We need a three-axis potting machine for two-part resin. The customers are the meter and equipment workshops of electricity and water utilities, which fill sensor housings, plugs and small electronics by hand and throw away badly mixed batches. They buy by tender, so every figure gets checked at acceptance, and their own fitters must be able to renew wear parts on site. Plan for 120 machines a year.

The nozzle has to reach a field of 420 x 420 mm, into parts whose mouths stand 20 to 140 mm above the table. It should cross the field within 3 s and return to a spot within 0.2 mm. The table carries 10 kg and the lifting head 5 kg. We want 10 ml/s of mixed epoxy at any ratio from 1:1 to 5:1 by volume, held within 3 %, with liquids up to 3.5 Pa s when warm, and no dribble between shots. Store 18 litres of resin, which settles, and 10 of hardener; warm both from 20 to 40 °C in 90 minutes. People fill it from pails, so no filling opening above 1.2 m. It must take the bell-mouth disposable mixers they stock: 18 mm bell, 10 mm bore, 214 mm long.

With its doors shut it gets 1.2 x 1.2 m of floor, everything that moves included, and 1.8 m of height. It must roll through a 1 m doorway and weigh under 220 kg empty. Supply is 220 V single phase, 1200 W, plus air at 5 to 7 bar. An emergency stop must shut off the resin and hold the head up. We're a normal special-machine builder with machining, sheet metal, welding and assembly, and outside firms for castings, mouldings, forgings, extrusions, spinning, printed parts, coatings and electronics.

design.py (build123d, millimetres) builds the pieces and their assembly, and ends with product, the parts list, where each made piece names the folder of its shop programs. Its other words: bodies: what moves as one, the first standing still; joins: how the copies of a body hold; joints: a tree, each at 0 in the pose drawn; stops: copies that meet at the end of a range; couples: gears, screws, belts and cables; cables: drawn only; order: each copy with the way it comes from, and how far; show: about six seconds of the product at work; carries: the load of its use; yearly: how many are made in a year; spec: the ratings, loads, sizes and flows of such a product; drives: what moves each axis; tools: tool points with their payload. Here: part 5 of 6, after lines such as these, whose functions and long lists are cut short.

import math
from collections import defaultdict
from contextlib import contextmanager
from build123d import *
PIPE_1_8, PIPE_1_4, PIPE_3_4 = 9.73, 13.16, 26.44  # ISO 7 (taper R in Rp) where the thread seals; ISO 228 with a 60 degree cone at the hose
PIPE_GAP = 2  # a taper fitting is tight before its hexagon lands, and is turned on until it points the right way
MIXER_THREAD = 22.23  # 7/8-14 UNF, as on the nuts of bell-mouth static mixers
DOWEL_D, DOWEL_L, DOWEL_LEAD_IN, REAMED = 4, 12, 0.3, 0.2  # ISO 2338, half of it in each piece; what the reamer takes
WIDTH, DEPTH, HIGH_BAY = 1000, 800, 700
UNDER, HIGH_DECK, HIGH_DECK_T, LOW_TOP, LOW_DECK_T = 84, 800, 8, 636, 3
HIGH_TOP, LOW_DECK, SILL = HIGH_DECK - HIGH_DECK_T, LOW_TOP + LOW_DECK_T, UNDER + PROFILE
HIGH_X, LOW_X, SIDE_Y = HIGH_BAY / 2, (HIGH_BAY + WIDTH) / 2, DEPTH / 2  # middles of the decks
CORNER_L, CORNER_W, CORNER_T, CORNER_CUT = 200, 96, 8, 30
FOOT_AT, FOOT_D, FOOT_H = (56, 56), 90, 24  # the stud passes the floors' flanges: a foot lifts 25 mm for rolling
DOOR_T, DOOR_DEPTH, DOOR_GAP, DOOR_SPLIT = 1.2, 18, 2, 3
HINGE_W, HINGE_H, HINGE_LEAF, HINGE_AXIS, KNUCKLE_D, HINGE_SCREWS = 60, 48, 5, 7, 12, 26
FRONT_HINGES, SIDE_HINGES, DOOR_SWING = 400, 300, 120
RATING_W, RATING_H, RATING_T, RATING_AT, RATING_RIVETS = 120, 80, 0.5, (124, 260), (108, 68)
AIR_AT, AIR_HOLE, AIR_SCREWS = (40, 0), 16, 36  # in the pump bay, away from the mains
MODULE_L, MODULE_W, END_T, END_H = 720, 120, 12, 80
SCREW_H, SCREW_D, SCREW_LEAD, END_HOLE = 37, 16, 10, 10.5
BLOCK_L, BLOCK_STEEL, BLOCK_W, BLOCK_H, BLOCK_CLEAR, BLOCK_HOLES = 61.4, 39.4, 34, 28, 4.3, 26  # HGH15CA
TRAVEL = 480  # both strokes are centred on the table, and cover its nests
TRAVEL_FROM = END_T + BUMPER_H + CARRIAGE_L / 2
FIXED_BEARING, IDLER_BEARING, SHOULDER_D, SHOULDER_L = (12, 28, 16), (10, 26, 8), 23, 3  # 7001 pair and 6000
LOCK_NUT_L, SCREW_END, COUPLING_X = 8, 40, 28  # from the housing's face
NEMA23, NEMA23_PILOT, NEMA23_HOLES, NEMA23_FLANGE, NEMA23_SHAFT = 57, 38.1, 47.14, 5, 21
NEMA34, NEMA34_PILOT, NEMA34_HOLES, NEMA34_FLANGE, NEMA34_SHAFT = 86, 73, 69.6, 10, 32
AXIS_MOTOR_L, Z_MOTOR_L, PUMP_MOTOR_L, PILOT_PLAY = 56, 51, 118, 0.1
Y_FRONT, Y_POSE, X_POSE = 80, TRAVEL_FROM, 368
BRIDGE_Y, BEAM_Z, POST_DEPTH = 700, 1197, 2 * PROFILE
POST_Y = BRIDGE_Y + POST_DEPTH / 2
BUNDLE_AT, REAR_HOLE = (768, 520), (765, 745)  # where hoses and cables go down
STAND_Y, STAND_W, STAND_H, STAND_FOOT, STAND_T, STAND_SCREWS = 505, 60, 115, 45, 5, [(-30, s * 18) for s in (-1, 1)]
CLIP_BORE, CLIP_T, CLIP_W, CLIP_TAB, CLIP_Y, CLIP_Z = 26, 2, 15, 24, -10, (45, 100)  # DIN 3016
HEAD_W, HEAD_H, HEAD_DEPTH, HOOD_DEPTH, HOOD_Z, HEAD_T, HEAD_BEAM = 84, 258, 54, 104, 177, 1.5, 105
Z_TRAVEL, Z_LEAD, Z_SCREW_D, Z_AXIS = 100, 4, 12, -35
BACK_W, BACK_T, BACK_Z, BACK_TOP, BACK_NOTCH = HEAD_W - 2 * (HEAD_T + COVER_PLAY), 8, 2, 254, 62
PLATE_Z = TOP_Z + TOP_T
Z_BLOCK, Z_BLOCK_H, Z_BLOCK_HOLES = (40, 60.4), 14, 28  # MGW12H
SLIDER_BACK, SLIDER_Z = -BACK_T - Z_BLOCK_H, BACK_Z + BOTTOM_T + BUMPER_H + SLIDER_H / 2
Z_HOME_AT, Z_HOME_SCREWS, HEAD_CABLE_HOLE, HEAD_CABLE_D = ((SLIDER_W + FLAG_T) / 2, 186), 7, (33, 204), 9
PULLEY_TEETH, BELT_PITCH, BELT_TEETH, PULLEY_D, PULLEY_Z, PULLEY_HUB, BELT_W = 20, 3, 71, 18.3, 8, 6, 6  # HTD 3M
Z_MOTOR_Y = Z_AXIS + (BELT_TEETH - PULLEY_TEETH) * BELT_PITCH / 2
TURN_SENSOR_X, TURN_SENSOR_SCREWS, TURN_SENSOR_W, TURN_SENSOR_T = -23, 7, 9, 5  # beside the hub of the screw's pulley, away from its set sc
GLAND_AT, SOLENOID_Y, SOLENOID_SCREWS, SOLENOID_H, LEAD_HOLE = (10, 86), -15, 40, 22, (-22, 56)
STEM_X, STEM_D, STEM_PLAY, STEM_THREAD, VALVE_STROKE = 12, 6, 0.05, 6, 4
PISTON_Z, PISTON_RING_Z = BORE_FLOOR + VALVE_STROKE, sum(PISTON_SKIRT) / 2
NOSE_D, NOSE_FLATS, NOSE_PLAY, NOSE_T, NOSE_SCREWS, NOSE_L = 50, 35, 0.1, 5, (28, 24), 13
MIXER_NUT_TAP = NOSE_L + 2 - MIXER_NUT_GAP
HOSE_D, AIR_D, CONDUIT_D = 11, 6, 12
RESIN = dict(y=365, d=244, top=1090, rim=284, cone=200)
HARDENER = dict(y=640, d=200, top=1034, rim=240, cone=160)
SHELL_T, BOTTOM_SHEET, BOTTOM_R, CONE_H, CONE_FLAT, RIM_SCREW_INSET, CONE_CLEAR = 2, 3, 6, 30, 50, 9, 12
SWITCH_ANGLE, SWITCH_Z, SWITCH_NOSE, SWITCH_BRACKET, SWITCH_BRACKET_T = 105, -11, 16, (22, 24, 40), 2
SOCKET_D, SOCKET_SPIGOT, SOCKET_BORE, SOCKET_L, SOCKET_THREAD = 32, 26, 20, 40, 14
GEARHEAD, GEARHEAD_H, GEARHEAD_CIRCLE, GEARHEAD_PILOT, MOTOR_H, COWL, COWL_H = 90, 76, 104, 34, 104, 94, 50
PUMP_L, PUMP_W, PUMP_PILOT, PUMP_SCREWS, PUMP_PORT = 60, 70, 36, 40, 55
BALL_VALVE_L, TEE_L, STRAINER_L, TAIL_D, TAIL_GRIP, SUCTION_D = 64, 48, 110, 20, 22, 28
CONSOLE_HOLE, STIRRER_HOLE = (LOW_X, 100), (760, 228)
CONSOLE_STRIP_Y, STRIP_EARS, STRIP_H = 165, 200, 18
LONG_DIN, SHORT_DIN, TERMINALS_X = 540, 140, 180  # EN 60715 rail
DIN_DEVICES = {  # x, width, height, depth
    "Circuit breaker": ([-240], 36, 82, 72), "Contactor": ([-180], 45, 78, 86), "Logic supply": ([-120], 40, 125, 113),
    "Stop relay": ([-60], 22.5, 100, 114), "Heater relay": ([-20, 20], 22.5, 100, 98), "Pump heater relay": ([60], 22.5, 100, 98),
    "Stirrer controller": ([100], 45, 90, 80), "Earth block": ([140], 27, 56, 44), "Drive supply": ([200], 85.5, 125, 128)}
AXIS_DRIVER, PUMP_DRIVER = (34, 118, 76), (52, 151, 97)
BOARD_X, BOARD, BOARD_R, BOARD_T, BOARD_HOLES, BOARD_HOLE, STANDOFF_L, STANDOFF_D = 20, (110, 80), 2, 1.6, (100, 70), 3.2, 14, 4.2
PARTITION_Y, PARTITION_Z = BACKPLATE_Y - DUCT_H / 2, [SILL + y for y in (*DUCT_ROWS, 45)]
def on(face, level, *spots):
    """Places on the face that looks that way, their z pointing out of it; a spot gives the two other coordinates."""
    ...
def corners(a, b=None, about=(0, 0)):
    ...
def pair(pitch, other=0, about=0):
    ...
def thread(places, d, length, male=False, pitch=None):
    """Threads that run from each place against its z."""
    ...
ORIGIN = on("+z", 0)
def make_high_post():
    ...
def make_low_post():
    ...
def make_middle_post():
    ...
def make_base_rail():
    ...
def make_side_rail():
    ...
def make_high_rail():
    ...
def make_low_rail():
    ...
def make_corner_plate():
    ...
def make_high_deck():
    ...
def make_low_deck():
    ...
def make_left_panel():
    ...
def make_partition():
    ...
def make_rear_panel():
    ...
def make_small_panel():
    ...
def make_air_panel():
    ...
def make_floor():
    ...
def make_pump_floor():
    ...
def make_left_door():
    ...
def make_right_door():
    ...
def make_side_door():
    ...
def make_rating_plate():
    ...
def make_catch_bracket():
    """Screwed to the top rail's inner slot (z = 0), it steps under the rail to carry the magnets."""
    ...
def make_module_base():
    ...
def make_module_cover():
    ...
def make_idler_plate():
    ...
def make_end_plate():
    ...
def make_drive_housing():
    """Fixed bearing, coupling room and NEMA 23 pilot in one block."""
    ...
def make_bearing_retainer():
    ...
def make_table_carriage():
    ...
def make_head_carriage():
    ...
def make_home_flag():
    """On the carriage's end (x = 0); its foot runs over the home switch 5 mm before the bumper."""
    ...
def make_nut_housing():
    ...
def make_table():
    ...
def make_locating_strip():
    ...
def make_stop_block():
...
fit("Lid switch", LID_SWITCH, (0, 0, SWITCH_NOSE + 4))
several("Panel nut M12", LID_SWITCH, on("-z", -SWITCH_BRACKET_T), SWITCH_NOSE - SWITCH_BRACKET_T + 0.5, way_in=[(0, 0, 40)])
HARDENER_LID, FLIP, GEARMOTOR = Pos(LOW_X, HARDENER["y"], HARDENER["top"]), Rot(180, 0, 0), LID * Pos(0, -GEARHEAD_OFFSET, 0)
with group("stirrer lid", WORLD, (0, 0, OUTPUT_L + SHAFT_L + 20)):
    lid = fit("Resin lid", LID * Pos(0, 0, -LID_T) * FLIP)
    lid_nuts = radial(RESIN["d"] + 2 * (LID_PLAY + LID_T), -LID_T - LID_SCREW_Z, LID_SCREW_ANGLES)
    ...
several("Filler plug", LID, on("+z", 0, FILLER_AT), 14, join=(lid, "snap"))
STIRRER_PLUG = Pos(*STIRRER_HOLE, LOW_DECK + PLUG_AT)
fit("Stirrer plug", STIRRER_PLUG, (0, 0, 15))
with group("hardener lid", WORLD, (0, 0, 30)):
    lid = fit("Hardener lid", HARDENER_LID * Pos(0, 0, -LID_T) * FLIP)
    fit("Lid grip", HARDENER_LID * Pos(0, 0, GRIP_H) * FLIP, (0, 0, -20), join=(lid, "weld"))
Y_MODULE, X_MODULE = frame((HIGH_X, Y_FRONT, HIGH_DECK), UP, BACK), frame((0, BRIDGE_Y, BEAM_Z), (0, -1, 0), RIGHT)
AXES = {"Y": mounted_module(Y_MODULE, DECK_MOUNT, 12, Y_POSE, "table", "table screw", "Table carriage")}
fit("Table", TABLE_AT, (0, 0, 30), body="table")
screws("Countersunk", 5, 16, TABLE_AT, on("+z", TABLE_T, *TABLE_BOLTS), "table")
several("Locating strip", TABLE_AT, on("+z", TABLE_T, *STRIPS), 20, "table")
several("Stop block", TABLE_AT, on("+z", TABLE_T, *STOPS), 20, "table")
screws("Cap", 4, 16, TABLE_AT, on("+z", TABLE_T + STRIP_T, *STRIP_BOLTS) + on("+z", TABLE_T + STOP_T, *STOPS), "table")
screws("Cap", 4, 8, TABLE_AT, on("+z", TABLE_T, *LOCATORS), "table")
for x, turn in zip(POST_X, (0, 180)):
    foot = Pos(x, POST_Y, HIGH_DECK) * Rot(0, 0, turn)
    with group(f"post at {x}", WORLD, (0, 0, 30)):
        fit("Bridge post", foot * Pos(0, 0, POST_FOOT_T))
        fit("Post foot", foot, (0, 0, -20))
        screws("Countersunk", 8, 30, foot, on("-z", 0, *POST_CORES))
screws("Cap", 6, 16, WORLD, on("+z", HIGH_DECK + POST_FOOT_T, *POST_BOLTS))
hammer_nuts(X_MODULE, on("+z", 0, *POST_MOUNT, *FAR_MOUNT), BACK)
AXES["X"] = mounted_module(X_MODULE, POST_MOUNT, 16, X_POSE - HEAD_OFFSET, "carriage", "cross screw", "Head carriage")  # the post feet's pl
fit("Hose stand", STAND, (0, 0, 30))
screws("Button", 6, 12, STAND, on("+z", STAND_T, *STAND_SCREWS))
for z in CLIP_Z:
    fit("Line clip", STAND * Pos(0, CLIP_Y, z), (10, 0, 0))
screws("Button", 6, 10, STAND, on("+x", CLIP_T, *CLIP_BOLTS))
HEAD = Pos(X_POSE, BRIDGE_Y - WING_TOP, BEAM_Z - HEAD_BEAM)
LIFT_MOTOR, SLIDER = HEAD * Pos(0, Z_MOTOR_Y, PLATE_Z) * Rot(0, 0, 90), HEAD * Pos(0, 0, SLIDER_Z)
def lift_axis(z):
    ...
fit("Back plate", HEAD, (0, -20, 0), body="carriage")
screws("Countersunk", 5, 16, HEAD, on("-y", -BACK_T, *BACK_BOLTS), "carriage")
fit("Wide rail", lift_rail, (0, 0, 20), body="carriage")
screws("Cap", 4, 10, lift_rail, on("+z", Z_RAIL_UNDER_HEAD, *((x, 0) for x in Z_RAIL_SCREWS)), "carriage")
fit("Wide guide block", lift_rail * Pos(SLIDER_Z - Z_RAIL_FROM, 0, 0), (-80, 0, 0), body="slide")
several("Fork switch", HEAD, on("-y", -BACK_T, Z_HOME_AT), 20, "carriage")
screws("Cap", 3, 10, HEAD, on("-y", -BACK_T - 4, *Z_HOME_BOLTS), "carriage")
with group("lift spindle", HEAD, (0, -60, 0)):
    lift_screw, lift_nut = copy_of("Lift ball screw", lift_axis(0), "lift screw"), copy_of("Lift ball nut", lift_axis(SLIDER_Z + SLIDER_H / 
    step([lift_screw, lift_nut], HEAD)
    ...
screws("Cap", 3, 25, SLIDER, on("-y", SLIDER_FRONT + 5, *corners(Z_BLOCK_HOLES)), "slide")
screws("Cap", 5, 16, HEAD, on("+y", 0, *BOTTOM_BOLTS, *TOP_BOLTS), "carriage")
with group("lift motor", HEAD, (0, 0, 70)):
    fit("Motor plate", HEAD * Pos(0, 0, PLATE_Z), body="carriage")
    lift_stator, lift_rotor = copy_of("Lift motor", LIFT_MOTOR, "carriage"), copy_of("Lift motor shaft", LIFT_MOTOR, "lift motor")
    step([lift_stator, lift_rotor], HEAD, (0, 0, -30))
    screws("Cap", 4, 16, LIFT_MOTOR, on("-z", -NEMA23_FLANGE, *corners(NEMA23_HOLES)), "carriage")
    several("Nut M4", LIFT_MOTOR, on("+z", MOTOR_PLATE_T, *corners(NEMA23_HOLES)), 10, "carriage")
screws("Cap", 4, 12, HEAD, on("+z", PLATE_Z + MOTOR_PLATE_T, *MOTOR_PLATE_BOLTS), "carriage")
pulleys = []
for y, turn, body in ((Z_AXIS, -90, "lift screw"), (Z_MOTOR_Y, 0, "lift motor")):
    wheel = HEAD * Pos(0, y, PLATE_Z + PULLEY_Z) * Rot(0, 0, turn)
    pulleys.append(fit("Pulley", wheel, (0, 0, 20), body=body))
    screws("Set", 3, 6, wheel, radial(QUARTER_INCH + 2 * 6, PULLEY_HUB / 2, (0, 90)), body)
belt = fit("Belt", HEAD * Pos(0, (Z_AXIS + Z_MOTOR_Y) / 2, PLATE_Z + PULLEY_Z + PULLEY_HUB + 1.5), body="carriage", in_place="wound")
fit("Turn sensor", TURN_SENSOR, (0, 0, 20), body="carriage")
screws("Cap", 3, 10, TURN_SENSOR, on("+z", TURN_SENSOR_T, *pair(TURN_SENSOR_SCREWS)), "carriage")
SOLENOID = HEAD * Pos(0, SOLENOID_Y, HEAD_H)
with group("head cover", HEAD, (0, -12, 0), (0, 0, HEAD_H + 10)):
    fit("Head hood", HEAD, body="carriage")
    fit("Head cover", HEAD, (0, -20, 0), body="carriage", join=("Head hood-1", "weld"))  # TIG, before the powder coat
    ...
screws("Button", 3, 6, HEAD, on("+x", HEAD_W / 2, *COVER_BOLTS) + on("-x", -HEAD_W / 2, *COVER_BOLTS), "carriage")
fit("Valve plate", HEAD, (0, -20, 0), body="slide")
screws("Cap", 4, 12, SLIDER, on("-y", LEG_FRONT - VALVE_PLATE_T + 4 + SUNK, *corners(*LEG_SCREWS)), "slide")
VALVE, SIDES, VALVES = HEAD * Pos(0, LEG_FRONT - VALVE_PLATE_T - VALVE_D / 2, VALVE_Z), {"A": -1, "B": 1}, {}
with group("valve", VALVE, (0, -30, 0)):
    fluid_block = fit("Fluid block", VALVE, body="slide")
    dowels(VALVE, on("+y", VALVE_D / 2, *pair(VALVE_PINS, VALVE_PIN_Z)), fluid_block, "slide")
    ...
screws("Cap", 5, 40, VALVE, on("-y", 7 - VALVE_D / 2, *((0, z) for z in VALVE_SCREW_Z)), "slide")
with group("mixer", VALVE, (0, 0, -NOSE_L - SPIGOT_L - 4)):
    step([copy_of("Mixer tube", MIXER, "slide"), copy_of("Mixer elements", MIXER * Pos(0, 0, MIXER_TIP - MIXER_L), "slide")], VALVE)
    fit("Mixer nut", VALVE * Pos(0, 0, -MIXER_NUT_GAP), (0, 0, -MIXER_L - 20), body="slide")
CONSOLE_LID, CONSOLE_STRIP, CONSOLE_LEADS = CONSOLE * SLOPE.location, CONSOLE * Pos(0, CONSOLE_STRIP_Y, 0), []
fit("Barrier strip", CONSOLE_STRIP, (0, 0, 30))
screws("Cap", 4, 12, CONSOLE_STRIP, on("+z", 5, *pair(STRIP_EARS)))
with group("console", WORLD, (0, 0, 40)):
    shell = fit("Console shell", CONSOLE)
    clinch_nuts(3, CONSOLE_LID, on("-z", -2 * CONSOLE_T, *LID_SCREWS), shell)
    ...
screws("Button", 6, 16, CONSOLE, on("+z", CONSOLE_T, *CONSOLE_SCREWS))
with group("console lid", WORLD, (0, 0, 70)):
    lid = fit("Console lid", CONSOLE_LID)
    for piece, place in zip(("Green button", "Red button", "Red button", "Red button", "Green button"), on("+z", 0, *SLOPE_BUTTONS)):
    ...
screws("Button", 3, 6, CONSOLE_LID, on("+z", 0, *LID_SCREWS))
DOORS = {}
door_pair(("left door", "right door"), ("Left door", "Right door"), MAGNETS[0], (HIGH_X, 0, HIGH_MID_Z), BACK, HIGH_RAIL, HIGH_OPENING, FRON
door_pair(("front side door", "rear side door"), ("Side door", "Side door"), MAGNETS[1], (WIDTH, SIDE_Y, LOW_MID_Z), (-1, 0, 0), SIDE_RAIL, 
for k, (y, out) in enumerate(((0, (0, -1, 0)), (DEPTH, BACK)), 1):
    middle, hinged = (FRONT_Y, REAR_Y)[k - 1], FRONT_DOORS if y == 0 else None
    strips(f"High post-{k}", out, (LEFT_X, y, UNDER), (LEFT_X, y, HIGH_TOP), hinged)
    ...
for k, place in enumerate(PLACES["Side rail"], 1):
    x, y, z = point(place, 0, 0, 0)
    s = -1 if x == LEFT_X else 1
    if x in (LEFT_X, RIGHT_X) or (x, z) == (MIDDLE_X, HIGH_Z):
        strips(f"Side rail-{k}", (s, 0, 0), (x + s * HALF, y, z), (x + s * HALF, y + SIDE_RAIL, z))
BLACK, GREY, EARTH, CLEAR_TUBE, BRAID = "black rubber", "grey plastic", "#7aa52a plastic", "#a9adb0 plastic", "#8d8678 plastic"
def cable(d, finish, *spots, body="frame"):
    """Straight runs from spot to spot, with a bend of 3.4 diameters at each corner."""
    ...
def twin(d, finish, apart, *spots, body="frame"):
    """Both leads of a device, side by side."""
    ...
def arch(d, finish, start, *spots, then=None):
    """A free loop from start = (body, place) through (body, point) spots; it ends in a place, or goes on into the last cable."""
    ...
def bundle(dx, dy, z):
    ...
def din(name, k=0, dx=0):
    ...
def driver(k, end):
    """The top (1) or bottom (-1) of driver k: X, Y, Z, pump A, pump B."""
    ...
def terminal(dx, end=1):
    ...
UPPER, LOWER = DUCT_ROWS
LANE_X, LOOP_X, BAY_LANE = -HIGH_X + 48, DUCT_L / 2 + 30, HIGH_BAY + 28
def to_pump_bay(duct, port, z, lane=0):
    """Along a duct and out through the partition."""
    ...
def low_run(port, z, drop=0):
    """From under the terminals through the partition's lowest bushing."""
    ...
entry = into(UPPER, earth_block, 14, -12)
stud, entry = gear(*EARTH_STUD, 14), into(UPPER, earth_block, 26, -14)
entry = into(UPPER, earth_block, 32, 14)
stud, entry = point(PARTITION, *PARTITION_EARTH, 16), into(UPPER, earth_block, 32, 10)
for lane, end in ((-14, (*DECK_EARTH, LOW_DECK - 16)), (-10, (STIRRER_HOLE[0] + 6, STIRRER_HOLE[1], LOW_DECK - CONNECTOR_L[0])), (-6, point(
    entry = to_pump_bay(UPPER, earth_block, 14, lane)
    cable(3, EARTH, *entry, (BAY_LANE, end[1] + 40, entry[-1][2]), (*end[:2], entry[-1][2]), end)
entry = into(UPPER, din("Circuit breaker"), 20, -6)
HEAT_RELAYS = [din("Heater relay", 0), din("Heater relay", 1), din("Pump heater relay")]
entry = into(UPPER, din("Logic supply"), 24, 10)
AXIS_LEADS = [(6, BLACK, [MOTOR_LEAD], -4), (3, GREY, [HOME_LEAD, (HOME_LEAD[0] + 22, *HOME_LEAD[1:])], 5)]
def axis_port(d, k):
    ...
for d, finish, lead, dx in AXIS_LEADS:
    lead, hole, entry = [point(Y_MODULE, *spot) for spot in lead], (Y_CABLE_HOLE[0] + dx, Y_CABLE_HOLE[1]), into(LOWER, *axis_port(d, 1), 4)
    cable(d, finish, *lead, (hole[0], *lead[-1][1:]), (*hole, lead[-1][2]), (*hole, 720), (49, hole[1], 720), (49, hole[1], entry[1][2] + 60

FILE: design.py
for d, finish, lead, dx in AXIS_LEADS:  # down the right post
    lead, hole, entry = [point(X_MODULE, *spot) for spot in lead], (REAR_HOLE[0] + dx, REAR_HOLE[1] + 3), to_pump_bay(LOWER, *axis_port(d, 0), 6)
    over, post = BEAM_Z + MODULE_W / 2 + 18, (HIGH_BAY + 5, POST_Y + dx)
    cable(d, finish, *lead, (*lead[-1][:2], over), (max(lead[-1][0], post[0]), post[1], over), (*post, over - 90), (*post, 750), (*hole, 700), (*hole, 560), (BAY_LANE, 660, 440), (BAY_LANE, 540, entry[-1][2]), *reversed(entry))

# Pumps, tanks and stirrer
PUMP_MAT_X, UNDER_DECK = LOW_X + PUMP_W / 2 + 2, 585


def thermocouple(k, *spots):
    """From the probe of heat zone k on to the console's terminal strip."""
    cable(2.5, GREY, *spots, (LOW_X + 75 + 10 * k, 160, UNDER_DECK), (LOW_X + 12, CONSOLE_HOLE[1] + 5 * k, UNDER_DECK), (LOW_X + 12, CONSOLE_HOLE[1] + 5 * k, LOW_DECK + 40),
          (LOW_X + 20 + 10 * k, CONSOLE_STRIP_Y - 4, LOW_DECK + 40), (LOW_X + 20 + 10 * k, CONSOLE_STRIP_Y - 4, LOW_DECK + STRIP_H))


def through_deck(probe, hole, low):
    """From a tank's probe down through a bushing in the low deck."""
    bend = point(probe, 0, 0, PROBE_L + 14)
    return [point(probe, 0, 0, PROBE_L), bend, (*bend[:2], LOW_DECK + 24), (*hole, LOW_DECK + 16), (*hole, low)]

for k, (name, tank) in enumerate(TANKS.items()):
    entry, lead = to_pump_bay(LOWER, driver(3 + k, -1), 14, -6 + 12 * k), point(PUMPS[name]["motor"], NEMA34 / 2, 0, 24 - PUMP_MOTOR_L)
    cable(6, BLACK, *entry, (BAY_LANE, lead[1], entry[-1][2] - 60), (BAY_LANE + 56, lead[1], 250), (BAY_LANE + 56, *lead[1:]), lead)
    entry, lead = to_pump_bay(UPPER, din("Stop relay"), 26, 2 + 6 * k), point(PUMPS[name]["switch"], 0, 0, PRESSURE_SWITCH_L)
    cable(4, GREY, *entry, (BAY_LANE - 10, lead[1] + 16, 400), (lead[0], lead[1] + 16, 260), (lead[0], lead[1] + 16, lead[2]), lead)
    level, heat = ([(BUNDLE_AT[0] + dx, BUNDLE_AT[1] + dy) for dx, dy in ((14, 10), (17, 2))], [(REAR_HOLE[0] + dx, REAR_HOLE[1] - 5) for dx in (3, -3)])[k]
    entry = to_pump_bay(LOWER, terminal(40), 26, -2 - 6 * k)
    cable(4, GREY, *through_deck(PROBES[name][0], level, 560), (BAY_LANE, level[1] - 30, 420), (BAY_LANE, PARTITION_Y + 30, entry[-1][2]), *reversed(entry))
    thermocouple(k, *through_deck(PROBES[name][1], heat, UNDER_DECK), (LOW_X + 75 + 10 * k, heat[1] - 20, UNDER_DECK))
    mat = (CONE_FLAT + tank["cone"]) / 4
    entry, lead = to_pump_bay(UPPER, din("Heater relay", k), 20, -8 + 8 * k), (LOW_X - mat, tank["y"], CONE_Z + CONE_H / 2 - BOTTOM_SHEET - 2.2)
    cable(4, BLACK, *entry, (BAY_LANE, lead[1], entry[-1][2]), (*lead[:2], entry[-1][2]), lead)
    entry, lead = to_pump_bay(UPPER, HEAT_RELAYS[2], 20, 6 + 4 * k), (PUMP_MAT_X, tank["y"] + 20, PUMP_Z)
    cable(3, BLACK, *entry, (BAY_LANE, lead[1] + 6, entry[-1][2] - 40), (BAY_LANE, lead[1] + 6, 300), (lead[0] + 20, lead[1] + 6, 300), (lead[0] + 20, *lead[1:]), lead)
    relief, tee = point(PUMPS[name]["bypass"], 0, 0, 0), point(RETURNS[name], 0, 0, 0)  # the relief valve's return hose
    cable(HOSE_D, BRAID, relief, (*relief[:2], relief[2] + 40), (tee[0], tee[1] - 45, 390), (tee[0], tee[1] - 45, tee[2]), tee)
lead = (PUMP_MAT_X, RESIN["y"] - 15, PUMP_Z)
thermocouple(2, lead, (LOW_X + 95, *lead[1:]), (LOW_X + 95, lead[1], UNDER_DECK))
entry, lead = to_pump_bay(LOWER, terminal(20), 26, 8), point(REGULATOR * AIR_SWITCH_PORT[0], 0, 0, AIR_SWITCH_L)
cable(4, GREY, *entry, (BAY_LANE, lead[1] - 50, entry[-1][2]), (lead[0] - 30, *lead[1:]), lead)
entry = to_pump_bay(LOWER, terminal(-40), 26, 12)
cable(4, GREY, point(LID_SWITCH, 0, 0, LID_SWITCH_L), point(LID_SWITCH, 0, 0, LID_SWITCH_L + 16), (812, 524, 1030), bundle(5, -15, 760), bundle(5, -15, 560),
      (BAY_LANE, PARTITION_Y + 30, entry[-1][2]), *reversed(entry))
entry = to_pump_bay(UPPER, din("Stirrer controller"), 24, -8)
cable(7, BLACK, (*STIRRER_HOLE, LOW_DECK - CONNECTOR_L[0]), (*STIRRER_HOLE, entry[-1][2]), (BAY_LANE, STIRRER_HOLE[1] + 80, entry[-1][2]), *reversed(entry))
# The stirrer's cord is short on purpose: its plug must be drawn before the lid, with the paddle, can be lifted out
cable(7, BLACK, (*STIRRER_HOLE, 790), point(STIRRER_PLUG, 0, 0, PLUG_L))
arch(7, BLACK, ("frame", GEARMOTOR * frame((-GEARHEAD / 2 + 1, -24, GEARHEAD_H + 4), (-1, -0.5, -0.7))), *(("frame", p) for p in ((766, 275, 1112), (744, 264, 1060), (749, 262, 976), (744, 258, 912), (757, 240, 850))))

# Console: each device to the barrier strip, and one multicore on to the terminals
for lead in CONSOLE_LEADS:
    start, way = Vector(point(lead, 0, 0, 0)), Vector(heading(lead, (0, 0, -1)))
    x = LOW_X + max(min(start.X - LOW_X, 88), -88)
    turn = start + way * (10 if start.Y > 100 else 9)
    twin(1.6, GREY, (4, 0, 0), start, turn, *([] if start.Y > 100 else [(x, CONSOLE_STRIP_Y, turn.Z - 8 * (turn.Z > LOW_DECK + 150))]), (x, CONSOLE_STRIP_Y, LOW_DECK + 45), (x, CONSOLE_STRIP_Y, LOW_DECK + STRIP_H))
cable(9, GREY, *low_run(terminal(-20, -1), 28, -4), (BAY_LANE + 12, PARTITION_Y - 30, 280), (BAY_LANE + 12, CONSOLE_HOLE[1], 420), (LOW_X - 8, CONSOLE_HOLE[1] - 4, 520), (LOW_X - 8, CONSOLE_HOLE[1] - 4, LOW_DECK + 38),
      (LOW_X - 60, CONSOLE_STRIP_Y + 6, LOW_DECK + 54), (LOW_X - 60, CONSOLE_STRIP_Y + 6, LOW_DECK + STRIP_H))

# Head: feed hoses, multicore and air tube are clipped to the hose stand, and swing from there in free loops, tied together.
# With the head at the far left and Z up, the hoses (1140 mm) span 825, the multicore (905) 785 and the air tube (855) 745; their slack hangs behind the gearmotor
CLIP_AT, CLIP_TOP = (HIGH_BAY + CLIP_T + CLIP_BORE / 2, STAND_Y + CLIP_Y), HIGH_DECK + CLIP_Z[1] + CLIP_W
LINES = {"A": (-3.5, -6), "B": (-3.5, 6), "multicore": (7, 0), "air": (5, 8.5)}  # about the bundle's middle
SLACK = [(812, 536, 1235), (800, 520, 1130), (738, 500, 1020)]
TIES = {"crest": ("slide", 21, frame((367, 556, 1503), (1, 0.3, 0))), "bundle": ("carriage", 25, frame((530, 620, 1415), (1, -0.2, -0.3))),
        "hoses": ("carriage", 21, frame((682, 560, 1331), (1, -0.3, -0.65))), "cables": ("carriage", 17, frame((682, 580, 1366), (1, -0.3, -0.55)))}
for body, bore, place in TIES.values():
    fit(f"Cable tie {bore} mm", place, body=body, in_place="tied")


def tied(tie, *offset):
    body, _, place = TIES[tie]
    return body, point(place, *offset, 0)


def head_line(name, d, finish, start, loop, *below):
    """From the head along its loop to the clips, then down through the low deck and on."""
    dx, dy = LINES[name]
    x, y = CLIP_AT[0] + dx, CLIP_AT[1] + dy
    cable(d, finish, (x, y, CLIP_TOP), (x, y, HIGH_DECK + 10), bundle(dx, dy, 700), bundle(dx, dy, 560), *below)
    arch(d, finish, start, *loop, *(("frame", (x + dx, y + dy, z)) for x, y, z in SLACK))


for (name, s), rise in zip(SIDES.items(), (((286, 526, 1385), (306, 530, 1466)), ((394, 526, 1400), (356, 524, 1470)))):
    outlet = point(PUMPS[name]["outlet"], 0, 0, 0)
    loop = [*(("slide", p) for p in rise), tied("crest", 0, s * HOSE_D / 2), ("carriage", (450, 590, 1468 + 4 * s)), tied("bundle", *LINES[name]), tied("hoses", 0, s * HOSE_D / 2)]
    head_line(name, HOSE_D, BRAID, ("slide", VALVES[name]["inlet"]), loop, (*outlet[:2], 380), outlet)
head_line("multicore", CONDUIT_D, BLACK, ("carriage", HEAD * Pos(*GLAND_AT, HEAD_H + CONNECTOR_L[1])), [("carriage", (420, 684, 1416)), tied("bundle", *LINES["multicore"]), tied("cables", 3, 0)],
          (BAY_LANE + 18, PARTITION_Y + 6, 420), (BAY_LANE + 18, PARTITION_Y + 6, PARTITION_Z[2] + 8), *reversed(low_run(terminal(20, -1), 14, 8)[:-1]))
air = point(REGULATOR, *AIR_OUTLET)
head_line("air", AIR_D, CLEAR_TUBE, ("carriage", SOLENOID * frame((28, 6, 18), (1, 0.3, 0.5))), [("carriage", (456, 626, 1405)), tied("bundle", *LINES["air"]), tied("cables", -6, 0)],
          (800, 570, 500), (800, air[1] - 40, air[2]), (air[0], air[1] - 40, air[2]), air)
for name, s in SIDES.items():
    for k, elbow in enumerate(VALVES[name]["elbows"]):
        port = SOLENOID * Pos(*SOLENOID_PORTS[2 * k + (s > 0)], SOLENOID_H + SOLENOID_FITTING)
        x, y, z = point(elbow, 0, 0, 0)
        arch(AIR_D, CLEAR_TUBE, ("slide", elbow), ("slide", (x + 7 * s, 544 - 16 * k, 1385)), ("carriage", (X_POSE + 20 * s - 4 * k + 6, 562 - 6 * k, 1452)), then=("carriage", port))
socket, (hole_x, hole_z), motor_z = HEAD_H - CONNECTOR_L[0], HEAD_CABLE_HOLE, PLATE_Z - Z_MOTOR_L + 12
x, y = GLAND_AT
cable(4, BLACK, *(point(HEAD, *spot) for spot in ((0, Z_MOTOR_Y + NEMA23 / 2, motor_z), (x - 4, y, motor_z), (x - 4, y, socket))), body="carriage")
cable(2.5, BLACK, *(point(HEAD, *spot) for spot in ((-14.5, Z_AXIS + TURN_SENSOR_W / 2, PLATE_Z + 11), (-14.5, y - 9, PLATE_Z + 11), (x - 5, y - 8, socket - 10), (x - 5, y - 5, socket))), body="carriage")  # turn sensor
for spots in ([(14, Z_AXIS + 8, hole_z + 1), (hole_x, Z_AXIS + 12, hole_z + 1), (hole_x, y, hole_z + 1), (x + 4, y, hole_z + 16), (x + 4, y, socket)],  # brake
              [(hole_x, -BACK_T - 3, Z_HOME_AT[1] + 5), (hole_x, -BACK_T - 7, hole_z - 1.5), (hole_x, y + 4, hole_z - 1.5), (x, y + 4, hole_z + 14), (x, y + 4, socket)],  # home switch
              [(-3, SOLENOID_Y + 50, HEAD_H + 30), (LEAD_HOLE[0], SOLENOID_Y + 50, HEAD_H + 30), (*LEAD_HOLE, HEAD_H + 16), (*LEAD_HOLE, HEAD_H - 10), (-20, y, HEAD_H - 12),
               (-8, y - 4, socket - 14), (x, y - 4, socket - 14), (x, y - 4, socket)]):  # solenoid
    twin(1.4, BLACK, (1.2, 1.2, 0), *(point(HEAD, *spot) for spot in spots), body="carriage")

# ================================================================ Parts list
EXTRUDED, ALLOY, SHEET, MILD, STAINLESS = "aluminium 6063-T6", "aluminium 6061-T6", "steel DC01", "mild steel S235", "stainless steel 304"
ANODISED, CREAM, DARK, BRIGHT, NYLON, LIGHT_GREY = "aluminium", "#e2e0cc paint", "#26282a paint", "steel", "#1e1f21 plastic", "#c9cbc8 plastic"
MADE = {
    (EXTRUDED, ANODISED): ["High post", "Low post", "Middle post", "Base rail", "Side rail", "High rail", "Low rail", "Bridge post", "Module base", "Module cover"],
    (ALLOY, ANODISED): ["High deck", "Idler plate", "End plate", "Drive housing", "Table carriage", "Head carriage", "Nut housing", "Table", "Locating strip", "Stop block", "Post foot",
                        "Back plate", "Bottom block", "Top block", "Motor plate", "Slider", "Valve plate", "Cylinder block", "Cylinder cap", "Piston"],
    ("aluminium 5052-H32", DARK): ["Rating plate"],
    (SHEET, CREAM): ["Left panel", "Partition", "Rear panel", "Small panel", "Air panel", "Floor", "Pump floor", "Left door", "Right door", "Side door", "Head cover", "Head hood", "Console shell", "Console lid"],
    (SHEET, "zinc steel"): ["Catch bracket", "Backplate angle", "Bearing retainer", "Home flag", "Lift flag"],
    (MILD, "zinc steel"): ["Hose stand", "Pump foot"],
    ("galvanised steel DX51D", "zinc steel"): ["Backplate"],
    (MILD, DARK): ["Corner plate", "Pump bracket"],
    (STAINLESS, "stainless steel"): ["Low deck", "Resin bottom", "Hardener bottom", "Resin shell", "Hardener shell", "Resin lid", "Hardener lid", "Lid grip", "Outlet socket", "Seal plate",
                                     "Shaft sleeve", "Stirrer shaft", "Stirrer blade", "Switch bracket"],
    ("stainless steel 303", "stainless steel"): ["Fluid block", "Stem gland", "Nose", "Mixer nut"],
    ("stainless steel 420", "stainless steel"): ["Valve stem"],
    ("PTFE", "white plastic"): ["Valve seat"],
    ("rubber NBR", "black rubber"): ["Cap gasket"],
    ("rubber EPDM", "black rubber"): ["Nose gasket"],  # bears the amine hardener
    ("FR4", "green"): ["Interface board"],
}
PIECES = {name: {"folder": name.lower().replace(" ", "_"), "material": material, "finish": finish} for (material, finish), names in MADE.items() for name in names}
PIECES["Corner plate"]["threads"] = thread(on("+z", CORNER_T / 2, FOOT_AT), 16, CORNER_T)
PIECES["Valve stem"]["threads"] = thread(on("+z", STEM_L + STEM_THREAD), 4, STEM_THREAD - 1.5, True)
PIECES["Piston"]["threads"] = thread(on("-z", 0), 4, STEM_THREAD + 1)
PIECES["Nose"]["threads"] = thread(on("-z", -NOSE_L), MIXER_THREAD, NOSE_L - 3, True)
PIECES["Mixer nut"]["threads"] = thread(ORIGIN, MIXER_THREAD, MIXER_NUT_TAP)
PIECES["Outlet socket"]["threads"] = thread(on("-z", -SOCKET_L), PIPE_3_4, SOCKET_THREAD, True)
for name in PLACES:
    kind, word, size = (*name.split(" ", 2), "", "")[:3]
    if word == "screw" and kind in SCREW_STANDARDS:
        PIECES[name] = {"bought": f"{SCREW_STANDARDS[kind]} {size.split(',')[0]}", "finish": BRIGHT}
    elif kind == "Nut" and word.startswith("M"):
        PIECES[name] = {"bought": f"ISO4032 {word}"}
    elif kind == "Clinch":
        PIECES[name] = {"bought": f"CLINCH {size}"}
    elif name.startswith("Slot strip"):
        PIECES[name] = {"bought": f"cover strip for 8 mm slot, cut to {size}", "material": "PVC", "finish": NYLON, "flexible": True}
    elif name.startswith("Cable tie"):
        PIECES[name] = {"bought": f"cable tie 3.6 wide, closed to {size}", "material": "PA6", "finish": "white plastic", "flexible": True}
    elif kind == "Bushing":
        PIECES[name] = {"bought": f"snap bushing {word} mm, {size} sheet", "material": "PA6", "finish": NYLON, "flexible": True}
    elif name.startswith("Panel nut"):
        PIECES[name] = {"bought": f"panel nut {size} x 1", "material": "PA6", "finish": NYLON, "threads": thread(on("+z", 4), int(size[1:]), 4, pitch=1)}


def buy(what, **parts):
    """One article; each of its parts is (finish,), (finish, grams) or (finish, grams, threads)."""
    for name, facts in parts.items():
        PIECES[name.replace("_", " ")] = {"bought": what, **dict(zip(("finish", "grams", "threads"), facts))}


def bezel_thread(m):
    return thread(ORIGIN, m, 10, True, 1)


def nose_thread(m, length, pitch=None):
    return thread(ORIGIN, m, length, True, pitch)


def taper_thread(m, length=PIPE_NOSE):
    return thread(on("+z", PIPE_GAP), m, PIPE_GAP + length, True)


for name, standard in {"Earth stud": "ISO4762 M6x16", "Rivet": f"RIVET 3x{RATING_T + DOOR_T:g}", "Magnet": "MAGNET 12x5", "Dowel": f"ISO2338 {DOWEL_D}x{DOWEL_L}", "Bumper": "FOOT 10x3", "Standoff": f"STANDOFF M3x{STANDOFF_L}",
                       "Stem O-ring": "ORING 6x1.5", "Piston O-ring": "ORING 14.5x2", "Idler bearing inner ring": "BEARING 6000", "Idler bearing outer ring": "BEARING 6000",
                       "Foot bearing inner ring": "BEARING 608", "Foot bearing outer ring": "BEARING 608"}.items():
    PIECES[name] = {"bought": standard}
buy("hammer nut M6 for 8 mm slot", Hammer_nut=("zinc steel", 4, thread(on("+z", -1), 6, 6.5)))
buy("diamond locating pin 4 x 12, hardened, ground p6 shank", Diamond_pin=(BRIGHT, 1))
buy("levelling foot 90 mm, M16", Foot_pad=(NYLON, 130), Foot_stud=("zinc steel", 150, thread(on("+z", UNDER + 6), 16, 50, True)))
buy("swivel caster 56 mm", Caster_fork=(DARK, 170), Caster_wheel=("#5e564c plastic", 50))
buy("swivel caster 56 mm with brake", Braked_caster_fork=(DARK, 200), Braked_caster_wheel=("#5e564c plastic", 50))
buy("die-cast hinge 60 x 48, 120 degrees", Hinge_frame_leaf=(DARK, 45), Hinge_door_leaf=(DARK, 40))
buy("recessed door pull 110 x 40", Door_pull=("chrome", 18))
buy("profile rail HGR15, 620 long", Guide_rail=(BRIGHT, 900))
buy("guide block HGH15CA", Guide_block=(BRIGHT, 160, thread(on("+z", BLOCK_H, *corners(BLOCK_HOLES)), 4, 5.5)), Block_seals=("#1f6b45 plastic", 20))
buy("profile rail MGWR12, 180 long", Wide_rail=(BRIGHT, 270))
buy("guide block MGW12H", Wide_guide_block=(BRIGHT, 103, thread(on("+z", Z_BLOCK_H, *corners(Z_BLOCK_HOLES)), 3, 3.6)))
buy("ball screw SFU1610, 10 mm lead, ends machined", Ball_screw=(BRIGHT, 925, thread(on("+z", LOCK_X + LOCK_NUT_L + 2), 12, LOCK_NUT_L + 2, True, 1)), Ball_nut=(BRIGHT, 220))
buy("ball screw SFU1204, 4 mm lead, ends machined", Lift_ball_screw=(BRIGHT, 170, thread(on("+z", PLATE_Z + PULLEY_Z), 8, PULLEY_Z, True, 1)), Lift_ball_nut=(BRIGHT, 110))
buy("angular contact bearing pair 7001 DF", Fixed_bearing_outer_ring=(BRIGHT, 30), Fixed_bearing_inner_ring=(BRIGHT, 14))
buy("angular contact bearing pair 708 DB", Lift_bearing_outer_ring=(BRIGHT, 16), Lift_bearing_inner_ring=(BRIGHT, 8))
buy("bearing lock nut M12 x 1", Lock_nut_M12=("blackened steel", 10, thread(on("+z", LOCK_NUT_L), 12, LOCK_NUT_L, pitch=1)))
buy("bearing lock nut M8 x 1", Lock_nut_M8=("blackened steel", 5, thread(on("+z", PULLEY_Z - 1), 8, PULLEY_Z - 1, pitch=1)))
buy("clamp jaw coupling D25 L30, 10 to 8", Shaft_coupling=(ANODISED, 32))
buy("clamp jaw coupling D40 L55, 12 to 14", Jaw_coupling=(ANODISED, 150))
buy("stepper motor NEMA 23, 57 x 56, 1.2 N m, 2.8 A", Axis_motor=(DARK, 670), Axis_motor_shaft=(BRIGHT,))
buy("stepper motor NEMA 23, 57 x 51, 0.9 N m, 2.8 A", Lift_motor=(DARK, 600), Lift_motor_shaft=(BRIGHT,))
buy("stepper motor NEMA 34, 86 x 118, 8.5 N m, 5.6 A", Pump_motor=(DARK, 3500), Pump_motor_shaft=(BRIGHT,))
buy("toothed pulley HTD 3M, 20 teeth, 6.35 bore", Pulley=(ANODISED, 11, thread(PULLEY_SCREWS, 3, (PULLEY_D - QUARTER_INCH) / 2)))  # on the lift screw's, half of the hub, with both set screws, is painted black for the turn sensor
buy("toothed belt HTD 213-3M, 3 mm pitch, 6 wide", Belt=(BLACK, 3))
buy("power-off brake 24 V 2.5 W, 0.14 N m", Brake=("blackened steel", 50), Brake_hub=(BRIGHT, 8))
buy("steel stop bolt M4, 8 x 27, with urethane tip", Buffer=(BRIGHT, 10, nose_thread(4, 6)), Buffer_tip=(BLACK,))  # 1100 N squeezes the tips 1.2 mm; the nut's screws then clear the brake by 1.6
buy("inductive home switch 17 x 17, senses 5 mm upward, 24 V", Home_switch=("#d8b01c plastic", 20))
buy("slotted optical home switch, 6 mm gap, 24 V", Fork_switch=(NYLON, 4))
buy("reflective optical sensor 17 x 9, senses 2 to 8 mm, 24 V", Turn_sensor=(NYLON, 4))
buy("stainless three-way ball valve R1/8 to G1/4 cone, 6 bore, with drain and T handle", Cock_body=("stainless steel", 150, taper_thread(PIPE_1_8, 6) + thread(COCK_TOP, PIPE_1_4, 10, True)), Cock_handle=(NYLON, 18))
buy("crimped swivel hose end G1/4, 60 degree cone, stainless nipple, for DN 8 PTFE hose", Hose_end=("brass", 35, thread(on("-z", 0), PIPE_1_4, HOSE_NUT)), Hose_nipple=("stainless steel", 15))
buy("push-in elbow M5 for 6 mm tube", Air_elbow=(NYLON, 5, nose_thread(5, 3.5)))
buy("5/2 solenoid air valve 24 V 3 W", Solenoid_valve=(ANODISED, 90), Solenoid_coil=(NYLON, 45), Solenoid_silencer=("brass", 6))
buy("static mixer MS 10-18, bell mouth, 10 mm bore, 18 elements", Mixer_tube=("#d4d6d6 plastic", 12), Mixer_elements=("white plastic", 3))
buy("silicone heating mat 220 V 300 W with thermostat and thermal fuse", Resin_heater=("#b5492c plastic", 90))
buy("silicone heating mat 220 V 200 W with thermostat and thermal fuse", Hardener_heater=("#b5492c plastic", 60))
buy("silicone heating mat 24 V 20 W with thermocouple, thermostat and thermal fuse", Pump_heater=("#b5492c plastic", 8))
buy("suction hose EPDM, 19 bore, cut to length", Suction_hose=(BLACK, 70))
buy("worm-drive hose clip 20 to 32, 9 wide", Hose_clip=("stainless steel", 16))
buy("ribbed plug for box tube 120 x 80 x 6", Tube_plug=(NYLON, 30))
buy("deep-drawn stainless tray 180 x 70 x 15", Drip_tray=("stainless steel", 150))
buy("stainless ball valve Rp3/4 to R3/4", Ball_valve=("stainless steel", 330, thread(ORIGIN, PIPE_3_4, SOCKET_THREAD) + thread(on("+z", PIPE_GAP - BALL_VALVE_L), PIPE_3_4, PIPE_GAP + 12, True)))
buy("stainless tee Rp3/4 to R3/4, with G1/4 cone branch", Suction_tee=("stainless steel", 210, thread(ORIGIN, PIPE_3_4, SOCKET_THREAD) + thread(on("+z", PIPE_GAP - TEE_L), PIPE_3_4, PIPE_GAP + 12, True)
                                                                      + thread(TEE_BRANCH, PIPE_1_4, 10, True)))
buy("stainless Y strainer Rp3/4 with hose tail", Strainer=("stainless steel", 380, thread(ORIGIN, PIPE_3_4, SOCKET_THREAD)))
buy("stainless weld socket Rp1/4", Probe_socket=("stainless steel", 24, thread(ORIGIN, PIPE_1_4, PIPE_PORT)))
buy("capacitive level switch R1/4 for sticky liquids, 24 V", Level_switch=("stainless steel", 45, taper_thread(PIPE_1_4)))  # trips with 3.7 l of resin or 2.5 l of hardener left

buy("screw-in thermocouple R1/4, type K, 4 mm stainless sheath", Tank_thermocouple=("stainless steel", 35, taper_thread(PIPE_1_4)))
buy("inductive safety switch M12, senses 4 mm on all metals (factor 1), 24 V", Lid_switch=("nickel", 30, thread(ORIGIN, 12, SWITCH_NOSE, True, 1)))
buy("vented filler plug for a 56 mm hole", Filler_plug=(LIGHT_GREY, 8))
buy("pressure switch R1/4, 40 bar, flush diaphragm, break contact", Pressure_switch=("stainless steel", 90, taper_thread(PIPE_1_4)))  # set to 25 bar
buy("air pressure switch R1/8, 1 to 10 bar, 24 V", Air_switch=("zinc steel", 50, taper_thread(PIPE_1_8)))  # set to 4 bar
buy("stainless gear pump 3 cc a turn, PTFE lip seal", Gear_pump=("stainless steel", 2100, thread(on("+z", 0, *corners(PUMP_SCREWS)), 6, 12) + thread(PUMP_OUTLET, PIPE_1_4, 12)), Gear_pump_shaft=(BRIGHT,))
buy("stainless distributor R1/4 with three Rp1/4 ports", Outlet_block=("stainless steel", 260, taper_thread(PIPE_1_4) + thread([CHECK_PORT, SWITCH_PORT, RELIEF_PORT], PIPE_1_4, PIPE_PORT - 1)))
buy("stainless check valve R1/4 to G1/4 cone", Check_valve=("stainless steel", 65, taper_thread(PIPE_1_4) + thread(on("+z", CHECK_L), PIPE_1_4, 10, True)))
buy("stainless relief valve R1/4 to G1/4 cone, set to 30 bar, 2 l/min", Relief_valve=("stainless steel", 170, taper_thread(PIPE_1_4) + thread(RELIEF_OUTLET, PIPE_1_4, 10, True)))
buy("geared induction motor 220 V 90 W, 5GU gearhead, 40 rpm, 15 N m", Gearmotor=("#6c706d paint", 4600), Gearmotor_shaft=(BRIGHT,))
buy("lip seal 15 x 26 x 7, NBR", Lip_seal=(BLACK, 5))  # its case is 0.2 over the seat, but drawn as pressed in
buy("air filter regulator G1/4, 0.7 MPa, with gauge and quick coupling", Air_regulator=(LIGHT_GREY, 420, thread(on("-z", 0, *pair(AIR_SCREWS)), 4, 8) + thread(AIR_SWITCH_PORT, PIPE_1_8, PIPE_PORT)))
buy("legend holder 16 mm", Legend_holder=("#2c2e30 plastic", 2))
buy("legend holder 22 mm", Large_legend_holder=("#2c2e30 plastic", 3))
buy("stop button legend ring 40 mm", Stop_ring=("#f0b81e plastic", 3))
buy("lit push button 16 mm, red, 24 V", Red_button=("#d8332c plastic", 10, bezel_thread(16)))
buy("lit push button 16 mm, green, 24 V", Green_button=("#17794b plastic", 10, bezel_thread(16)))
buy("alarm lamp with buzzer 16 mm, 24 V", Alarm_lamp=("#8c2230 plastic", 12, bezel_thread(16)))
buy("panel potentiometer 16 mm with knob", Speed_knob=("#2c2e30 plastic", 15, bezel_thread(16)))
buy("emergency stop button 22 mm, two break contacts", Emergency_stop_button=("#e2483c plastic", 45, bezel_thread(22)))
buy("mushroom push button 22 mm", Start_button=("#e2483c plastic", 40, bezel_thread(22)))
buy("lit rocker switch 28 x 22", Rocker_switch=("#d8452a plastic", 12))
buy("temperature controller 48 x 48, 24 V", Temperature_controller=("#4a4c4b plastic", 140))
buy("text display with keypad, 24 V 4 W", Text_display=(LIGHT_GREY, 380), Display_keypad=("#2c2e30 plastic", 30))
buy("circular connector M20, 12 poles, with plug", Head_connector=(NYLON, 45, thread(ORIGIN, 20, CONNECTOR_L[0], True, 1)))
buy("circular power socket M20, 250 V, 6 poles and leading earth", Stirrer_socket=(NYLON, 20, thread(ORIGIN, 20, CONNECTOR_L[0], True, 1) + thread(on("+z", PLUG_AT + 9), PLUG_M, 10, True, 1)))
buy("circular power plug M18, 250 V, 6 poles and leading earth, with cord grip", Stirrer_plug=(NYLON, 25, thread(on("-z", 0), PLUG_M, 9, pitch=1)))
buy("terminal strip, 46 ways at 4 mm", Barrier_strip=(NYLON, 150))
buy("DIN rail TS35, 540 long", Device_rail=("zinc steel", 180))
buy("DIN rail TS35, 140 long", Terminal_rail=("zinc steel", 47))
buy("circuit breaker with 30 mA residual-current trip, two poles, 10 A, DIN clip", Circuit_breaker=("white plastic", 220))
buy("contactor 12 A, 24 V coil, DIN clip", Contactor=(LIGHT_GREY, 350))
buy("power supply 24 V 5 A, DIN clip", Logic_supply=(ANODISED, 600))
buy("emergency stop safety relay 24 V, DIN clip", Stop_relay=("#e6c21e plastic", 180))
buy("solid-state relay 220 V 10 A, DIN clip", Heater_relay=(NYLON, 200))
buy("solid-state relay 24 V DC 10 A, DIN clip", Pump_heater_relay=(NYLON, 200))
buy("motor speed controller 220 V 90 W with run capacitor, run and 0-10 V speed inputs, DIN clip", Stirrer_controller=(LIGHT_GREY, 260))
buy("earth terminal block, 10 ways, DIN clip", Earth_block=(EARTH, 60))
buy("power supply 48 V 10 A, DIN clip", Drive_supply=(ANODISED, 1500))
buy("terminal block, 20 ways in each of three tiers, DIN clip", Terminal_block=(GREY, 180))
buy("stepper driver 50 V 4.2 A", Axis_driver=(DARK, 280))
buy("stepper driver 80 V 7.2 A", Pump_driver=(DARK, 570))
buy("five-axis motion controller 24 V 8 W", Motion_controller=("#55595c paint", 600))
buy("self-adhesive wiring duct 50 x 40 with lid", Wiring_duct=(GREY, 230))
buy("fan 120 x 38, 24 V 6 W", Cooling_fan=(NYLON, 260))
buy("rubber-lined clip DIN 3016, 26 mm, 15 wide", Line_clip=("zinc steel", 18))
buy("rubber grommet, 8 mm hole", Lead_grommet=(BLACK,))
buy("mains inlet IEC 60320 C20", Mains_inlet=(NYLON, 25))
buy("flanged insulating boot for a C20 inlet", Inlet_boot=(NYLON, 12))
for material, names in {"rubber NBR": ("Belt", "Lip seal", "Lead grommet", "Piston O-ring"), "rubber EPDM": ("Stem O-ring", "Suction hose"), "PVC": ("Inlet boot",), "TPU": ("Buffer tip",),
                        "silicone": ("Resin heater", "Hardener heater", "Pump heater"), "LDPE": ("Tube plug", "Filler plug"), "stainless steel 304": ("Drip tray", "Probe socket", "Hose nipple")}.items():
    for name in names:
        PIECES[name]["material"] = material
PIECES["Filler plug"]["flexible"] = True

# ================================================================ Joints and drives
JOINTS, STOPS_MET, COUPLES, DRIVES = [], [], [], []


def joint(name, kind, parent, body, place, axis, limits=None, stops=(), **more):
    JOINTS.append({"name": name, "type": kind, "on": parent, "moves": body, "at": point(place, 0, 0, 0), "axis": heading(place, axis), **({"range": list(limits)} if limits else {}), **more})
    STOPS_MET.extend({"joint": name, "at": end, "between": between} for end, between in zip(limits or (), stops))


for name, module in AXES.items():
    centre = module["base"] * Pos(module["pose"], 0, SCREW_H)
    joint(name, "slide", "frame", module["body"], centre, RIGHT, (TRAVEL_FROM - module["pose"], TRAVEL_FROM + TRAVEL - module["pose"]), module["stops"])
    joint(f"{name} screw", "hinge", "frame", module["turning"], centre, RIGHT)
    COUPLES.append({"follows": f"{name} screw", "drive": name, "ratio": -360 / SCREW_LEAD, "between": module["unit"], "unit": True})
    DRIVES.append({"joint": name, "by": module["by"], "rated": 250, "peak": 600, "speed": 200})  # 0.45 N m at 1200 rpm, 1.1 N m from rest
joint("Z", "slide", "carriage", "slide", lift_axis(SLIDER_Z), UP, (0, Z_TRAVEL), ([slider, bumpers[0]], [slider, buffer[1]]))
joint("Z screw", "hinge", "carriage", "lift screw", lift_axis(PLATE_Z), UP)
joint("Z motor", "hinge", "carriage", "lift motor", LIFT_MOTOR, UP)
COUPLES += [{"follows": "Z screw", "drive": "Z", "ratio": -360 / Z_LEAD, "between": [lift_screw, lift_nut], "unit": True},
            {"follows": "Z motor", "drive": "Z screw", "between": pulleys[::-1], "belt": belt}]
DRIVES.append({"joint": "Z", "by": [lift_stator, lift_rotor], "rated": 350, "peak": 1100, "speed": 100, "brake": True})  # the brake holds 220 N, against 75 N with the payload
for name, valve in VALVES.items():
    joint(f"valve {name}", "slide", "slide", f"stem {name}", valve["centre"] * Pos(0, 0, PISTON_Z), (0, 0, -1), (0, VALVE_STROKE), ([valve["stem"], valve["seat"]], [valve["piston"], cylinder]))
    DRIVES.append({"joint": f"valve {name}", "by": [cylinder, valve["piston"]], "rated": 110, "peak": 150, "speed": 80})  # shutting, at 0.5 and 0.7 MPa
    joint(f"cock {name}", "hinge", "slide", f"cock {name}", valve["cock"], UP, holds_by=valve["parts"])  # its own stops leave it half a turn
    joint(f"pump {name}", "hinge", "frame", f"pump {name}", PUMPS[name]["pump"], UP)
    DRIVES.append({"joint": f"pump {name}", "by": PUMPS[name]["by"], "rated": 4, "peak": 7, "speed": 1200})  # 10 ml a second at 200 rpm; the relief valve's 30 bar asks 1.4 N m and friction
joint("stirrer", "hinge", "frame", "stirrer", LID, UP)
DRIVES.append({"joint": "stirrer", "by": stirrer_motor, "rated": 15, "peak": 19, "speed": 240})
for name, leaf in DOORS.items():  # a magnet holds each shut with about 20 N; beyond it the door swings freely
    joint(name, "hinge", "frame", name, leaf["place"] * Pos(0, 0, -HINGE_AXIS), BACK, (0, DOOR_SWING), (leaf["shut"], leaf["open"]), holds_by="hand")


def pot(x, y, z, dose, stroke, seconds):
    return {"move": {"X": x, "Y": y, "Z": z, "valve A": stroke, "valve B": stroke, "pump A": 720 * dose, "pump B": 360 * dose, "stirrer": 240 * dose + 3 * z}, "seconds": seconds}


def placed(piece, shape):
    return [place * shape for place in PLACES[piece]]


if __name__ == "__main__":
    assembly = Compound(children=[
        *placed("Base rail", make_base_rail()),  # Base rail
        *placed("Side rail", make_side_rail()),  # Side rail
        *placed("Middle post", make_middle_post()),  # Middle post
        *placed("High post", make_high_post()),  # High post
        *placed("Low post", make_low_post()),  # Low post
        *placed("Low rail", make_low_rail()),  # Low rail
        *placed("High rail", make_high_rail()),  # High rail
        *placed("Floor", make_floor()),  # Floor
        *placed("Pump floor", make_pump_floor()),  # Pump floor
        *placed("Pump bracket", make_pump_bracket()),  # Pump bracket
        *placed("Pump foot", make_pump_foot()),  # Pump foot
        *placed("Corner plate", make_corner_plate()),  # Corner plate
        *placed("Partition", make_partition()),  # Partition
        *placed("Backplate angle", make_backplate_angle()),  # Backplate angle
        *placed("Catch bracket", make_catch_bracket()),  # Catch bracket
        *placed("Backplate", make_backplate()),  # Backplate
        *placed("Interface board", make_interface_board()),  # Interface board
        *placed("Left panel", make_left_panel()),  # Left panel
        *placed("Rear panel", make_rear_panel()),  # Rear panel
        *placed("Small panel", make_small_panel()),  # Small panel
        *placed("Air panel", make_air_panel()),  # Air panel
        *placed("High deck", make_high_deck()),  # High deck
        *placed("Low deck", make_low_deck()),  # Low deck
        *placed("Stirrer socket", make_stirrer_socket()),  # Stirrer socket
        *placed("Resin bottom", make_resin_bottom()),  # Resin bottom
        *placed("Outlet socket", make_outlet_socket()),  # Outlet socket
        *placed("Resin shell", make_resin_shell()),  # Resin shell
        *placed("Probe socket", make_probe_socket()),  # Probe socket
        *placed("Switch bracket", make_switch_bracket()),  # Switch bracket
        *placed("Hardener bottom", make_hardener_bottom()),  # Hardener bottom
        *placed("Hardener shell", make_hardener_shell()),  # Hardener shell
        *placed("Resin lid", make_resin_lid()),  # Resin lid
        *placed("Lid grip", make_lid_grip()),  # Lid grip
        *placed("Seal plate", make_seal_plate()),  # Seal plate
        *placed("Shaft sleeve", make_shaft_sleeve()),  # Shaft sleeve
        *placed("Stirrer shaft", make_stirrer_shaft()),  # Stirrer shaft
        *placed("Stirrer blade", make_stirrer_blade()),  # Stirrer blade
        *placed("Filler plug", make_filler_plug()),  # Filler plug
        *placed("Stirrer plug", make_stirrer_plug()),  # Stirrer plug
        *placed("Hardener lid", make_hardener_lid()),  # Hardener lid
        *placed("Module base", make_module_base()),  # Module base
        *placed("Dowel", make_dowel()),  # Dowel
        *placed("Diamond pin", make_diamond_pin()),  # Diamond pin
        *placed("Drive housing", make_drive_housing()),  # Drive housing
        *placed("Bearing retainer", make_bearing_retainer()),  # Bearing retainer
        *placed("Nut housing", make_nut_housing()),  # Nut housing
        *placed("Table carriage", make_table_carriage()),  # Table carriage
        *placed("Home flag", make_home_flag()),  # Home flag
        *placed("Idler plate", make_idler_plate()),  # Idler plate
        *placed("End plate", make_end_plate()),  # End plate
        *placed("Module cover", make_module_cover()),  # Module cover
        *placed("Table", make_table()),  # Table
        *placed("Locating strip", make_locating_strip()),  # Locating strip
        *placed("Stop block", make_stop_block()),  # Stop block
        *placed("Bridge post", make_bridge_post()),  # Bridge post
        *placed("Post foot", make_post_foot()),  # Post foot
        *placed("Head carriage", make_head_carriage()),  # Head carriage
        *placed("Hose stand", make_hose_stand()),  # Hose stand
        *placed("Line clip", make_line_clip()),  # Line clip
        *placed("Back plate", make_back_plate()),  # Back plate
        *placed("Slider", make_slider()),  # Slider
        *placed("Lift flag", make_lift_flag()),  # Lift flag
        *placed("Top block", make_top_block()),  # Top block
        *placed("Bottom block", make_bottom_block()),  # Bottom block
        *placed("Motor plate", make_motor_plate()),  # Motor plate
        *placed("Head hood", make_head_hood()),  # Head hood
        *placed("Head cover", make_head_cover()),  # Head cover
        *placed("Valve plate", make_valve_plate()),  # Valve plate
        *placed("Fluid block", make_fluid_block()),  # Fluid block
        *placed("Valve seat", make_valve_seat()),  # Valve seat
        *placed("Stem gland", make_stem_gland()),  # Stem gland
        *placed("Cylinder block", make_cylinder_block()),  # Cylinder block
        *placed("Valve stem", make_valve_stem()),  # Valve stem
        *placed("Piston", make_piston()),  # Piston
        *placed("Cap gasket", make_cap_gasket()),  # Cap gasket
        *placed("Cylinder cap", make_cylinder_cap()),  # Cylinder cap
        *placed("Nose gasket", make_nose_gasket()),  # Nose gasket
        *placed("Nose", make_nose()),  # Nose
        *placed("Mixer nut", make_mixer_nut()),  # Mixer nut
        *placed("Console shell", make_console_shell()),  # Console shell
        *placed("Console lid", make_console_lid()),  # Console lid
        *placed("Left door", make_left_door()),  # Left door
        *placed("Right door", make_right_door()),  # Right door
        *placed("Rating plate", make_rating_plate()),  # Rating plate
        *placed("Side door", make_side_door()),  # Side door
        *placed("Cable tie 17 mm", make_cable_tie(17)),  # Cable tie 17 mm
        *placed("Cable tie 21 mm", make_cable_tie(21)),  # Cable tie 21 mm
        *placed("Cable tie 25 mm", make_cable_tie(25)),  # Cable tie 25 mm
        *placed("Gear pump", make_gear_pump()),  # Gear pump
        *placed("Gear pump shaft", make_gear_pump_shaft()),  # Gear pump shaft
        *placed("Pump heater", make_pump_heater()),  # Pump heater
        *placed("Jaw coupling", make_coupling(40, 55, 12, 14)),  # Jaw coupling
        *placed("Pump motor", make_pump_motor()),  # Pump motor
        *placed("Pump motor shaft", make_pump_motor_shaft()),  # Pump motor shaft
        *placed("Tube plug", make_tube_plug()),  # Tube plug
        *placed("Outlet block", make_outlet_block()),  # Outlet block
        *placed("Check valve", make_check_valve()),  # Check valve
        *placed("Hose end", make_hose_end()),  # Hose end
        *placed("Hose nipple", make_hose_nipple()),  # Hose nipple
        *placed("Pressure switch", make_pressure_switch()),  # Pressure switch
        *placed("Relief valve", make_relief_valve()),  # Relief valve
        *placed("Drip tray", make_drip_tray()),  # Drip tray
        *placed("Caster fork", make_caster_fork()),  # Caster fork

        *placed("Caster wheel", make_caster_wheel()),  # Caster wheel
        *placed("Foot pad", make_foot_pad()),  # Foot pad
        *placed("Foot stud", make_foot_stud()),  # Foot stud
        *placed("Braked caster fork", make_braked_caster_fork()),  # Braked caster fork
        *placed("Braked caster wheel", make_caster_wheel()),  # Braked caster wheel
        *placed("Magnet", make_magnet()),  # Magnet
        *placed("Standoff", make_standoff()),  # Standoff
        *placed("Device rail", make_din_rail(LONG_DIN)),  # Device rail
        *placed("Circuit breaker", make_din_device(*DIN_DEVICES["Circuit breaker"][1:])),  # Circuit breaker
        *placed("Contactor", make_din_device(*DIN_DEVICES["Contactor"][1:])),  # Contactor
        *placed("Logic supply", make_din_device(*DIN_DEVICES["Logic supply"][1:])),  # Logic supply
        *placed("Stop relay", make_din_device(*DIN_DEVICES["Stop relay"][1:])),  # Stop relay
        *placed("Heater relay", make_din_device(*DIN_DEVICES["Heater relay"][1:])),  # Heater relay
        *placed("Pump heater relay", make_din_device(*DIN_DEVICES["Pump heater relay"][1:])),  # Pump heater relay
        *placed("Stirrer controller", make_din_device(*DIN_DEVICES["Stirrer controller"][1:])),  # Stirrer controller
        *placed("Earth block", make_din_device(*DIN_DEVICES["Earth block"][1:])),  # Earth block
        *placed("Drive supply", make_din_device(*DIN_DEVICES["Drive supply"][1:])),  # Drive supply
        *placed("Terminal rail", make_din_rail(SHORT_DIN)),  # Terminal rail
        *placed("Terminal block", make_din_device(*TERMINAL_ROW)),  # Terminal block
        *placed("Axis driver", make_stepper_driver(AXIS_DRIVER)),  # Axis driver
        *placed("Pump driver", make_stepper_driver(PUMP_DRIVER)),  # Pump driver
        *placed("Motion controller", make_motion_controller()),  # Motion controller
        *placed("Wiring duct", make_wiring_duct()),  # Wiring duct
        *placed("Earth stud", make_screw("Cap", 6, 16)),  # Earth stud
        *placed("Cooling fan", make_fan()),  # Cooling fan
        *placed("Air regulator", make_air_regulator()),  # Air regulator
        *placed("Air switch", make_air_switch()),  # Air switch
        *placed("Mains inlet", make_mains_inlet()),  # Mains inlet
        *placed("Inlet boot", make_inlet_boot()),  # Inlet boot
        *placed("Suction hose", make_suction_hose(SUCTION_L)),  # Suction hose
        *placed("Hose clip", make_hose_clip()),  # Hose clip
        *placed("Resin heater", make_heater(RESIN)),  # Resin heater
        *placed("Ball valve", make_ball_valve()),  # Ball valve
        *placed("Suction tee", make_suction_tee()),  # Suction tee
        *placed("Strainer", make_strainer()),  # Strainer
        *placed("Level switch", make_level_switch()),  # Level switch
        *placed("Tank thermocouple", make_tank_thermocouple()),  # Tank thermocouple
        *placed("Hardener heater", make_heater(HARDENER)),  # Hardener heater
        *placed("Lid switch", make_lid_switch()),  # Lid switch
        *placed("Gearmotor", make_gearmotor()),  # Gearmotor
        *placed("Gearmotor shaft", make_gearmotor_shaft()),  # Gearmotor shaft
        *placed("Lip seal", make_lip_seal()),  # Lip seal
        *placed("Guide rail", make_guide_rail()),  # Guide rail
        *placed("Guide block", make_guide_block()),  # Guide block
        *placed("Block seals", make_block_seals()),  # Block seals
        *placed("Fixed bearing outer ring", make_bearing_ring(FIXED_BEARING, False)),  # Fixed bearing outer ring
        *placed("Fixed bearing inner ring", make_bearing_ring(FIXED_BEARING, True)),  # Fixed bearing inner ring
        *placed("Ball screw", make_ball_screw()),  # Ball screw
        *placed("Ball nut", make_ball_nut()),  # Ball nut
        *placed("Idler bearing outer ring", make_bearing_ring(IDLER_BEARING, False)),  # Idler bearing outer ring
        *placed("Idler bearing inner ring", make_bearing_ring(IDLER_BEARING, True)),  # Idler bearing inner ring
        *placed("Lock nut M12", make_lock_nut(12, 18, LOCK_NUT_L)),  # Lock nut M12
        *placed("Shaft coupling", make_coupling(25, 30, 10, 8)),  # Shaft coupling
        *placed("Axis motor", make_axis_motor()),  # Axis motor
        *placed("Axis motor shaft", make_axis_motor_shaft()),  # Axis motor shaft
        *placed("Bumper", make_bumper()),  # Bumper
        *placed("Home switch", make_home_switch()),  # Home switch
        *placed("Wide rail", make_wide_rail()),  # Wide rail
        *placed("Wide guide block", make_wide_guide_block()),  # Wide guide block
        *placed("Fork switch", make_fork_switch()),  # Fork switch
        *placed("Turn sensor", make_turn_sensor()),  # Turn sensor
        *placed("Lift ball screw", make_lift_ball_screw()),  # Lift ball screw
